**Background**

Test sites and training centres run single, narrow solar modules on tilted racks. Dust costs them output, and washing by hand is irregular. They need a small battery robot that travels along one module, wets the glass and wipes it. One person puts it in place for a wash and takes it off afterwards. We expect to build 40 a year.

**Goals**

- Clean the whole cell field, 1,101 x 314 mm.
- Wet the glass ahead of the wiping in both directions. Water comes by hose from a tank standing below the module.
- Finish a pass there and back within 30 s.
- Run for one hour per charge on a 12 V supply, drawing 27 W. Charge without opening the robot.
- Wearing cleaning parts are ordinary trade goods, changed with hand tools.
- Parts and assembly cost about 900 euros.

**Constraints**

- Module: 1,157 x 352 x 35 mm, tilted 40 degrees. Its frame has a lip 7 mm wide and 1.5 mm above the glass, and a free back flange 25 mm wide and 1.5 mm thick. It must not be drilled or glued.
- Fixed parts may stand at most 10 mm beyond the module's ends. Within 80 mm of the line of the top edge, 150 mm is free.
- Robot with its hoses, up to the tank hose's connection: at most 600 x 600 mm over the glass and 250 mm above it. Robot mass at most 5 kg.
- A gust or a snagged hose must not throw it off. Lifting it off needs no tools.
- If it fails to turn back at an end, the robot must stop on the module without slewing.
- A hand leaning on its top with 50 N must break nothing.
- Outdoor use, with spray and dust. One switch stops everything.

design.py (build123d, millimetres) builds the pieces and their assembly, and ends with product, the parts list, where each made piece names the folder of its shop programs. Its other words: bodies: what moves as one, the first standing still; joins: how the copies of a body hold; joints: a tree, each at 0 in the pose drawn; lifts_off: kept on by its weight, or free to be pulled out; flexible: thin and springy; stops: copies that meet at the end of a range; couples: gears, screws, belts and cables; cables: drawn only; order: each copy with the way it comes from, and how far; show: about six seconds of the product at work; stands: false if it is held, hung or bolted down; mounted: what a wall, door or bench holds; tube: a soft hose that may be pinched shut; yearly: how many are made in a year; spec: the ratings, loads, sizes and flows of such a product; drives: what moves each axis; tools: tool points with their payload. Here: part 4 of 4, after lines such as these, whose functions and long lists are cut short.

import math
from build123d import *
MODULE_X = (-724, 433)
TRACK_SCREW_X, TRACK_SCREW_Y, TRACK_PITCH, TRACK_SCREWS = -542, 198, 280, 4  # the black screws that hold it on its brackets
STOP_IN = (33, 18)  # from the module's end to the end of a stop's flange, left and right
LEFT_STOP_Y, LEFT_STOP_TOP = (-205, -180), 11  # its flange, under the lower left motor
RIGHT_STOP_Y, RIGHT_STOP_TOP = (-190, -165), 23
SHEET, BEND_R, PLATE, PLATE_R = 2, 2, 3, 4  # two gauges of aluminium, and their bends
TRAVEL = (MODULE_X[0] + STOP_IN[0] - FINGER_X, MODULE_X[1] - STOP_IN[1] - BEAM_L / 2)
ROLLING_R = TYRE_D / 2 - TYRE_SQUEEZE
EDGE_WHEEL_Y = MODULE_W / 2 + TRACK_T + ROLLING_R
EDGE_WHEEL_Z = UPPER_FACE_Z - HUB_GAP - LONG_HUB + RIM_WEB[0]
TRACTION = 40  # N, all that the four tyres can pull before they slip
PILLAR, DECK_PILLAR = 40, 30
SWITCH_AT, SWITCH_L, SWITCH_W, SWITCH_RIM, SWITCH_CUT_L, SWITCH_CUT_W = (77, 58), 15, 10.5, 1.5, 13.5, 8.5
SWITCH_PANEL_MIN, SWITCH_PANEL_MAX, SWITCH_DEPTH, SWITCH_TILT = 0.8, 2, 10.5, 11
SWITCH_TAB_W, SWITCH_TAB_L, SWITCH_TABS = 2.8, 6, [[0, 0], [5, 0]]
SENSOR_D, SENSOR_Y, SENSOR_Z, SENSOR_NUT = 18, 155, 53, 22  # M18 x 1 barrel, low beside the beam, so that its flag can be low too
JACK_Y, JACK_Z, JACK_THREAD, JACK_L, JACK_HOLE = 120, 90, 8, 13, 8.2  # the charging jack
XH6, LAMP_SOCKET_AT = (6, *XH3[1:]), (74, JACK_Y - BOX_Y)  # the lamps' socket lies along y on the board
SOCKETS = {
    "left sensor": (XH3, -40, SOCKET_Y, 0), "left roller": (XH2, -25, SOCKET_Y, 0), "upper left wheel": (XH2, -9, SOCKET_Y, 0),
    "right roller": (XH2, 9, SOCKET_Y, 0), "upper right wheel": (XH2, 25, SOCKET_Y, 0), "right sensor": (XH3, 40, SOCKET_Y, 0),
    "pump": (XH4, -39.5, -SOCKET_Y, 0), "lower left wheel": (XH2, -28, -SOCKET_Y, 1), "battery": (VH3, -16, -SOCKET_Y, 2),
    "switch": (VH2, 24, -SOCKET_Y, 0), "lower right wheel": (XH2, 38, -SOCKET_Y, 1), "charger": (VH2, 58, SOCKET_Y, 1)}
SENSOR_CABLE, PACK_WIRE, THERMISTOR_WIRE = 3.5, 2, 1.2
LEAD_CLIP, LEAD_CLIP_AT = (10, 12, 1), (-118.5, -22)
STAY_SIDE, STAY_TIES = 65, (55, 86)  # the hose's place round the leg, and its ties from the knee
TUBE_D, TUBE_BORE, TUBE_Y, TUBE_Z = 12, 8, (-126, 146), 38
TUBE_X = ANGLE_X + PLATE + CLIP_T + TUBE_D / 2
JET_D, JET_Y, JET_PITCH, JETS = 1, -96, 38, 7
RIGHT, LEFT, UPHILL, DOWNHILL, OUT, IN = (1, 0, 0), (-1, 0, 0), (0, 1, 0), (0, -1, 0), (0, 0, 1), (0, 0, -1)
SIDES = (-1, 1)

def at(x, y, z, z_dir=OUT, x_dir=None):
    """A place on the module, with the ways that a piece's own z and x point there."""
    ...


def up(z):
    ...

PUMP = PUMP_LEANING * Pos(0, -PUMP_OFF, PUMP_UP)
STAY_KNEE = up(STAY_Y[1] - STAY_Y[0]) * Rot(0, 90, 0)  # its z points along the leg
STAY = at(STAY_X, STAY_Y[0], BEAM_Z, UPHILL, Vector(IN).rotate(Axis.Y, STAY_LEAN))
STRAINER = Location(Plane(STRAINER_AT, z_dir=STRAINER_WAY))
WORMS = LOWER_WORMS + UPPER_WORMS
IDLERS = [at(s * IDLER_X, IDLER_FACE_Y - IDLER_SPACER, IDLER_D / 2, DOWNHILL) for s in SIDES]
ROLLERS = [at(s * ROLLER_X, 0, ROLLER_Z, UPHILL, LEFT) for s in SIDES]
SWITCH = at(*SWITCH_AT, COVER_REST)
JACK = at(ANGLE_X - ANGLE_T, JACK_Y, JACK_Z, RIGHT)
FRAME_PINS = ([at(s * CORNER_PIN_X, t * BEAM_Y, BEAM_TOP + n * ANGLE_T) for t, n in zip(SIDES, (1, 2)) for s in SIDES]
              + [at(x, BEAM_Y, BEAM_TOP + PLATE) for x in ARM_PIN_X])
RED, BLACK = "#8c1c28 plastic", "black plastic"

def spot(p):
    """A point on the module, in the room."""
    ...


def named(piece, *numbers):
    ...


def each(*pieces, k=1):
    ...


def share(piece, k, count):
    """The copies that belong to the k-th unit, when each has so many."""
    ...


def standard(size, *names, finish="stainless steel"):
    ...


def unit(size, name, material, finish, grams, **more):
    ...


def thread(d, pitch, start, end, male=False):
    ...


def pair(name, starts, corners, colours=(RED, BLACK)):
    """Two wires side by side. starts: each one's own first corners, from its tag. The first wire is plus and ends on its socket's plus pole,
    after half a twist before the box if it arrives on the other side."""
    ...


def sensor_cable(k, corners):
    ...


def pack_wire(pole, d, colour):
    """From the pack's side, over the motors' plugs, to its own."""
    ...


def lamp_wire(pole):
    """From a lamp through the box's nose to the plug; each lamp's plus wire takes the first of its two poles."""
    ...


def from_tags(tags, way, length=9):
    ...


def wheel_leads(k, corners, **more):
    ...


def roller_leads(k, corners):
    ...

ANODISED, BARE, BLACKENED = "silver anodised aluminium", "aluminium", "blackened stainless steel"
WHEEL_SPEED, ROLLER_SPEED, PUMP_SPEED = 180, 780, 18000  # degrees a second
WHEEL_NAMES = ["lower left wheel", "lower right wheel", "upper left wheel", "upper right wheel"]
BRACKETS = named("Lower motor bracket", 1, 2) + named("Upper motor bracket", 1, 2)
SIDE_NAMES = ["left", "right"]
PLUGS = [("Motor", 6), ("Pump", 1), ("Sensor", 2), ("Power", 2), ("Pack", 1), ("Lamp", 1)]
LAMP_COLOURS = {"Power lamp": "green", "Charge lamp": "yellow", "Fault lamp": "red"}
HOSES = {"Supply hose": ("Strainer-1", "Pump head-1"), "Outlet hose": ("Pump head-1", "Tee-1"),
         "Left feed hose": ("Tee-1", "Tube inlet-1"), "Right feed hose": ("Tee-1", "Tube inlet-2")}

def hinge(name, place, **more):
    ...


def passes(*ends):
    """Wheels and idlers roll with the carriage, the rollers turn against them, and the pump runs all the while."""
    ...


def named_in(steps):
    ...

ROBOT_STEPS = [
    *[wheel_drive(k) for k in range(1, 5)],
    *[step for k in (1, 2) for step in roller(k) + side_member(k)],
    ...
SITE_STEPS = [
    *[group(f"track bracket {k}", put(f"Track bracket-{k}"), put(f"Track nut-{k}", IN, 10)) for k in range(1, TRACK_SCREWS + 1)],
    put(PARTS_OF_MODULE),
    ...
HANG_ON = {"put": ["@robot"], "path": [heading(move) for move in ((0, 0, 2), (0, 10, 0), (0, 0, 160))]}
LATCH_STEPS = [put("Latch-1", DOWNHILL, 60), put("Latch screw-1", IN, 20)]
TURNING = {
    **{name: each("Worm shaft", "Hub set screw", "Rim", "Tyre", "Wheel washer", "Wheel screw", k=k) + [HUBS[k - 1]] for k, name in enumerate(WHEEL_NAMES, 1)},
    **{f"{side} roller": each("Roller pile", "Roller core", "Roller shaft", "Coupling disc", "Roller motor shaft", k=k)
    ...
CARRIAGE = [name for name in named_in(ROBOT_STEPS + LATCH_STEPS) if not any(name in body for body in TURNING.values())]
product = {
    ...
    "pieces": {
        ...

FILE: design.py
        **unit("male-female hexagon standoff M3 x 40 + 6, 5.5 across flats, brass", "Cover pillar", "brass", "brass", 8.91,
               threads=[thread(3, 0.5, [0, 0, -0.75], [0, 0, -6], True), thread(3, 0.5, [0, 0, PILLAR], [0, 0, PILLAR - 6])]),
        **unit("hexagon standoff M3 x 30, female-female, 5.5 across flats, brass", "Deck pillar", "brass", "brass", 5.93,
               threads=[thread(3, 0.5, [0, 0, 0], [0, 0, 8]), thread(3, 0.5, [0, 0, DECK_PILLAR], [0, 0, DECK_PILLAR - 8])]),
        **unit("aluminium round spacer M3 x 5, plain, outside 6", "Deck pillar spacer", "aluminium", BARE, 0.27),
        **unit("slotted spring pin ISO 8752 2 x 16, heavy duty, stainless", "Plug pin", "stainless steel", "stainless steel", 0.24, flexible=True),
        **unit("slotted spring pin ISO 8752 3 x 20, heavy duty, stainless", "Frame pin", "stainless steel", "stainless steel", 0.66, flexible=True),
        **unit("bore circlip DIN 472 19 x 1, groove 20 x 1.1", "Idler circlip", "stainless steel", "stainless steel", 0.8),
        **unit("knurled thumb screw M4 x 8, high head 16 mm, stainless", "Latch screw", "stainless steel", "stainless steel", 8.7, threads=[thread(4, 0.7, [0, 0, 0], [0, 0, -8], True)]),
        **standard("BEARING 626", "Bearing inner ring", "Bearing outer ring"), **standard("ORING 34x2", "Plug ring", finish="black rubber"),
        **standard("JACK 5.5x2.1", "Charging jack", finish="nickel"), **standard("ISO4035 M8x1", "Jack nut"),
        **standard("CLINCH M3", "Deck nut", "Bracket nut", "Arm nut", "Catch nut"), **standard("CLINCH M4", "Track nut"), **standard("INSERT M3x4", "Box insert", finish="brass"),
        # The screws of frame and drives, and all set screws, go in with thread locker; the black ones are stainless too
        **standard("ISO4762 M3x20", "Lower bracket screw", "Upper bracket screw", "Block screw", "Catch screw", finish=BLACKENED), **standard("ISO4762 M6x25", "Idler axle"),
        **standard("ISO7380 M3x6", "Hanger screw", "Gearbox screw", "Roller motor screw", "Lid screw", "Cover screw"),
        **standard("ISO7380 M3x8", "Splice screw", "Upper deck screw", "Flange screw"), **standard("ISO7380 M3x8", "Arm screw", finish=BLACKENED),
        **standard("ISO7380 M3x10", "Lower deck screw", "Post screw"), **standard("ISO7380 M3x12", "Deck bolt", "Deck pillar screw"),
        **standard("ISO7380 M3x16", "Box bolt"), **standard("ISO7380 M3x30", "Saddle bolt"), **standard("ISO7380 M4x6", "Lower corner screw"),
        **standard("ISO7380 M4x8", "Upper corner screw", "Finger screw", "Idler plate screw", "Arm slot screw", "Hose clip screw", "Stay screw"),
        **standard("ISO7380 M4x8", "Track screw", finish=BLACKENED),
        **standard("ISO7380 M4x10", "Wheel screw"), **standard("ISO7380 M4x12", "Tube clip screw", "Stop bolt", "Clamp bolt"),
        **standard("ISO7380 M4x16", "Two-clip screw"), **standard("ISO7380 M5x12", "Holder screw"),
        **standard("ISO4026 M4x5", "Hub set screw"), **standard("ISO4026 M3x5", "Coupling set screw"),
        **standard("ISO7089 M4", "Wheel washer"),
        **standard("ISO10511 M3", "Deck bolt nut", "Saddle nut"), **standard("ISO10511 M4", "Tube clip nut", "Stop nut"), **standard("ISO7040 M6", "Idler nut"),
        **standard("TAPPING 4.2x13", "Flag block screw"),
    },
    "bodies": {"site": named_in(SITE_STEPS), "carriage": CARRIAGE, **TURNING},
    "joins": [
        *[[f"Flag-{k}", f"Flag block-{k}", "glue"] for k in (1, 2)], *[[f"Track nut-{k}", f"Track bracket-{k}", "press"] for k in range(1, TRACK_SCREWS + 1)],
        ["Hose stay-1", "Stay foot-1", "weld"],  # TIG, a 2 mm fillet all round
        *[[lamp, "Electrics box-1", "glue"] for lamp in each(*LAMP_COLOURS)],  # which seals their holes too
        *[[f"Deck nut-{2 * k + n + 1}", f"{side.title()} {half} angle-1", "press"] for k, side in enumerate(SIDE_NAMES) for n, half in enumerate(("lower", "upper"))],
        *[[n, bracket, "press"] for k, bracket in enumerate(BRACKETS, 1) for n in share("Bracket nut", k, 2)],
        *[[n, "Catch plate-1", "press"] for n in named("Catch nut", 1, 2)], *[[n, "Electrics box-1", "press"] for n in share("Box insert", 1, 6)],
        *[[f"Frame pin-{k}", "Lower beam-1" if k < 3 else "Upper beam-1", "press"] for k in range(1, len(FRAME_PINS) + 1)],
        *[[n, f"Roller motor bracket-{k}", "press"] for k in (1, 2) for n in share("Arm nut", k, 4)],
        *[[f"{a}-{n}", f"{b}-{(n + 1) // 2}", "press"] for n in range(1, 5) for a, b in (("Plug ring", "Roller core"), ("Plug pin", "Roller shaft"), ("Bearing inner ring", "Roller shaft"))],
        *[[f"{a}-{n}", f"Roller plug-{n}", "press"] for n in range(1, 5) for a in ("Plug pin", "Plug ring")],
        # Retaining compound holds the bearings at the drive end; the lower ones float in their blocks, which slide off to change a sleeve
        *[[f"Bearing outer ring-{n}", f"Bearing block-{n}", "glue"] for n in (2, 4)],
        *[[f"Bearing outer ring-{k + 4}", f"Idler-{k}", "press"] for k in (1, 2)], *[[f"Idler circlip-{k}", f"Idler-{k}", "snap"] for k in (1, 2)],
        *[[s, "Controller board-1", "solder"] for kind, count in PLUGS for s in share(f"{kind} socket", 1, count)],
        *[[f"{kind} plug-{k}", f"{kind} socket-{k}", "press"] for kind, count in PLUGS for k in range(1, count + 1)],  # held by contacts and a small latch
        *[[f"Lead tie-{k}", motor, "tie"] for k, motor in enumerate(share("Worm motor", 1, 4) + share("Roller motor", 1, 2), 1)],
        ["Switch housing-1", "Electrics box-1", "snap"], ["Jack cap-1", "Charging jack-1", "press"], ["Lead clip-1", "Left upper angle-1", "glue"],
        ["Pump clamp-1", "Pump motor-1", "clamp"], ["Battery pad-1", "Electrics box-1", "glue"], ["Lid gasket-1", "Box lid-1", "glue"],
        *[[f"{end}-{k}", f"Spray tube-{k}", "glue"] for k in (1, 2) for end in ("Tube plug", "Tube inlet")],
        *[[clip, f"Spray tube-{k}", "clamp"] for k in (1, 2) for clip in share("Tube clip", k, 2)],
        *[[f"{name}-1", end, "press"] for name, ends in HOSES.items() for end in ends],
        *[[f"Hose clip-{k}", "Right feed hose-1" if k == 4 else "Supply hose-1", "clamp"] for k in range(1, 6)],
        *[[f"Hose tie-{k}", f"{name} hose-1", "tie"] for k, name in enumerate(("Supply", "Supply", "Outlet", "Outlet", "Left feed", "Right feed", "Left feed", "Right feed"), 1)],
        *[[f"Stay tie-{k}", end, "tie"] for k in (1, 2) for end in ("Supply hose-1", "Hose stay-1")],
    ],
    "joints": [
        {"name": "travel", "type": "slide", "on": "site", "moves": "carriage", "at": spot((0, EDGE_WHEEL_Y - ROLLING_R, EDGE_WHEEL_Z)), "axis": RIGHT, "range": TRAVEL, "lifts_off": True},
        *[hinge(name, place) for name, place in zip(WHEEL_NAMES, WORMS)],
        *[hinge(f"{side} roller", place) for side, place in zip(SIDE_NAMES, ROLLERS)],
        *[hinge(f"{side} idler", place) for side, place in zip(SIDE_NAMES, IDLERS)],
        hinge("pump", PUMP),
        hinge("switch", SWITCH * at(0, 0, SWITCH_RIM / 2, UPHILL), range=[0, 2 * SWITCH_TILT], holds_by=["Switch housing-1", "Switch rocker-1"]),
    ],
    # The sensors are set to see their flags from 150 away, twice what is left at a stop; from there the carriage creeps on for a set time,
    # and the pump stops after 29 of the 75 that are left, so that the jets wet all that the rollers reach and nothing beyond.
    # If a flag is missed the stops hold the carriage square against all four wheels, and the controller ends the pass after 12 s.
    "stops": [{"joint": "travel", "at": TRAVEL[0], "between": ["Catch plate-1", "Track stop-1"]}, {"joint": "travel", "at": TRAVEL[0], "between": ["Stop finger-1", "Left end stop-1"]},
              {"joint": "travel", "at": TRAVEL[1], "between": ["Catch plate-1", "Track stop-2"]}, {"joint": "travel", "at": TRAVEL[1], "between": ["Worm gearbox-2", "Right end stop-1"]}],
    "couples": [{"follows": WHEEL_NAMES[k - 1], "drive": "travel", "between": [f"Tyre-{k}", "Track-1"], "friction": True} for k in (3, 4)],
    "drives": [
        *[{"joint": name, "by": each("Worm gearbox", "Worm shaft", k=k), "rated": 0.5, "peak": 1, "speed": WHEEL_SPEED} for k, name in enumerate(WHEEL_NAMES, 1)],
        *[{"joint": f"{side} roller", "by": each("Roller gearbox", "Roller motor shaft", k=k), "rated": 0.1, "peak": 0.18, "speed": ROLLER_SPEED} for k, side in enumerate(SIDE_NAMES, 1)],
        {"joint": "pump", "by": each("Pump motor", "Pump rotor"), "rated": 0.008, "peak": 0.03, "speed": PUMP_SPEED},
    ],
    "tools": [{"on": "Deck-1", "at": spot((0, 0, 0)), "payload_kg": 0.1}],  # the water in its hoses
    # 12 V rail: 3S pack, 9.9 to 12.6 V, 8 A at most > battery plug > 5 A fuse F1 > 10 A main relay K1. 2.3 A running, 4.9 A with all drives at their limits.
    # 5 V rail: regulator U7 on the 12 V rail, 0.5 A, for the sensors; the controller A1 has its own.
    # Charging: any 18 to 30 V, 1 A adapter > jack > J12 > blocking diode D1 > charger U8 > F1 > pack. U8 gives 1 A up to 12.55 V, ends after 4.4 h,
    # and waits while the pack's thermistor is under 0 or over 40 deg C. A weaker or reversed adapter charges nothing.
    # Behind D1, the electrolytic C15 damps the ringing of a live adapter's lead, and the suppressor D8 takes spikes.
    # Lamps: on J13, 2 to 10 mA each. The adapter feeds them with the robot switched off. Green: it gives enough. Green and yellow: charging.
    # Green alone: full. All three: the pack is too hot or too cold. Green and red: a bad pack.
    # In work A1 lights them. Green: running. Yellow: the pack is low. Red: a flag was missed.
    # Wheel motors: H-bridges U1 to U4; roller motors: U5 and U6. Each is limited to 0.64 A, on a 0.34 mm2 pair and a 3 A plug.
    # Every motor's plus tag goes to its bridge's OUT2, so two motors that lie alike and share their control lines turn alike.
    # Pump: transistor Q1 with flyback diode D2, 0.5 A running and 1 A at the start, on a 0.34 mm2 pair and a 3 A plug.
    # That plug has four poles, and only the outer two are wired: it enters no motor's socket, and no smaller plug spans them.
    # Sensors: 5 V, 25 mA each, three-core cables to inputs D2 and D4 of A1. Pack: 0.75 mm2, and its thermistor's wire; switch and jack: 0.34 mm2; all on 10 A plugs.
    # The leads that come from uphill dip before they rise to their notches, so that water drips off them outside the box.
    # The worms lock themselves, so there are no brakes; there are no encoders. The rocker switch is the stop: it drops K1, which cuts every drive.
    "cables": [
        *wheel_leads(0, [
            (-211, -191, 54), (-205, -180, 80), (-188, -178, 77.8), (-156, -193, 77.8), (-138, -195, 72), (-122, -195, 71), (-111, -195, 82), (-111, -176, 81),
            (-121, -158, 79.8), (-118, -121, 79.8), (-121, -82, 80), (-121, -58, 82), *[(LEAD_CLIP_AT[0], LEAD_CLIP_AT[1] + y, 82) for y in (-16, -3, 3, 10)],
            (-98, -1, 86), (-76, 6, 88.5), (-46, 11, 88.5), (-26, 27, 87), (-11, 44, 90)]),
        *wheel_leads(1, [
            (136, -194, 52), (121, -195, 68), (121, -196, 86), (121, -176, 85), (121, -154, 79.8), (123, -111, 79.8), (121, -66, 81.5), (113, -35, 81.8),
            (109, -8, 83), (104, 14, 86), (84, 28, 86), (58, 40, 90)]),
        *wheel_leads(2, [(-138, 220, 63), (-114, 217, 65), (-68, 217, 68), (-52, 225, 75), (-37, 209, 92), (-22, 192, 90), (9, 188, 88)], colours=("grey plastic", "grey plastic")),
        *wheel_leads(3, [(198, 222, 52), (156, 225, 58), (126, 213, 90), (116, 198, 104), (80, 192, 100), (44, 190, 86)]),
        *roller_leads(0, [(-58, 184, 82), (-8, 184, 82)]),
        *roller_leads(1, [(58, 184, 82), (28, 184, 82)]),
        *pair("pump", from_tags([(PUMP * Pos(1.4, 9 * s, -3)).position for s in SIDES], PUMP.x_axis.direction), [(-42, 20, 94), (-29, 30, 93), (-23, 44, 94)]),
        pack_wire(0, THERMISTOR_WIRE, "white plastic"), pack_wire(1, PACK_WIRE, BLACK), pack_wire(SOCKETS["battery"][3], PACK_WIRE, RED),
        *pair("switch", from_tags([(SWITCH * Pos(x, y - SWITCH_TAB_W / 2, 1.5 - SWITCH_DEPTH - SWITCH_TAB_L)).position for x, y in SWITCH_TABS], DOWNHILL, 11),
              [(72, 24, 104), (42, 28, 108)]),
        *pair("charger", from_tags([(JACK * Pos(0, 2 * s, -JACK_L)).position for s in SIDES], LEFT, 6), [(108, 150, 90), (108, 180, 88), (77, 181, 88)]),
        *[lamp_wire(pole) for pole in range(XH6[0])],
        sensor_cable(0, [(-133, SENSOR_Y, SENSOR_Z), (-133, 157, 110), (-112, 170, 102), (-84, 182, 89), (-22, 186, 87)]),
        sensor_cable(1, [(133, SENSOR_Y, SENSOR_Z), (133, 157, 110), (112, 170, 102), (100, 187, 89), (58, 187, 87)]),
    ],
    "order": [*ROBOT_STEPS, *SITE_STEPS, HANG_ON, *LATCH_STEPS],
    "show": [{"move": {"switch": 2 * SWITCH_TILT}, "seconds": 0.4}, *passes(120, -280, -200)],
    "stands": False,
    "mounted": ["Module frame-1"],  # the rack holds the module from behind, inside its outline, and the module holds track and stops
    "spec": {"grams": 4500,  # an estimate: robot 3.9 kg, track and stops 0.6 kg
             "volts": 12, "watts": 27, "run_hours": 1,
             # The tank's hose catches, either way; the carriage runs into either lower stop
             "loads": [*[{"on": "Hose stay-1", "newtons": TRACTION, "way": way, "at": spot((STAY * STAY_KNEE * up(STAY_TIES[1])).position)} for way in (LEFT, RIGHT)],
                       *[{"on": f"{side.title()} end stop-1", "newtons": TRACTION, "way": (s, 0, 0), "at": spot((end - s * STOP_IN[s > 0], sum(span) / 2, top - SHEET / 2))}
                         for side, s, end, span, top in zip(SIDE_NAMES, SIDES, MODULE_X, (LEFT_STOP_Y, RIGHT_STOP_Y), (LEFT_STOP_TOP, RIGHT_STOP_TOP))]],
             # 1 bar is the pump's limit, with the jets blocked; open, they take 0.2 bar
             "flows": [{"of": "water", "bar": 1, "in": spot((STRAINER * up(-39)).position), "out": spot((s * TUBE_X, JET_Y, TUBE_Z - TUBE_D / 2 + 0.5)), "bore": JET_D} for s in SIDES]},
}
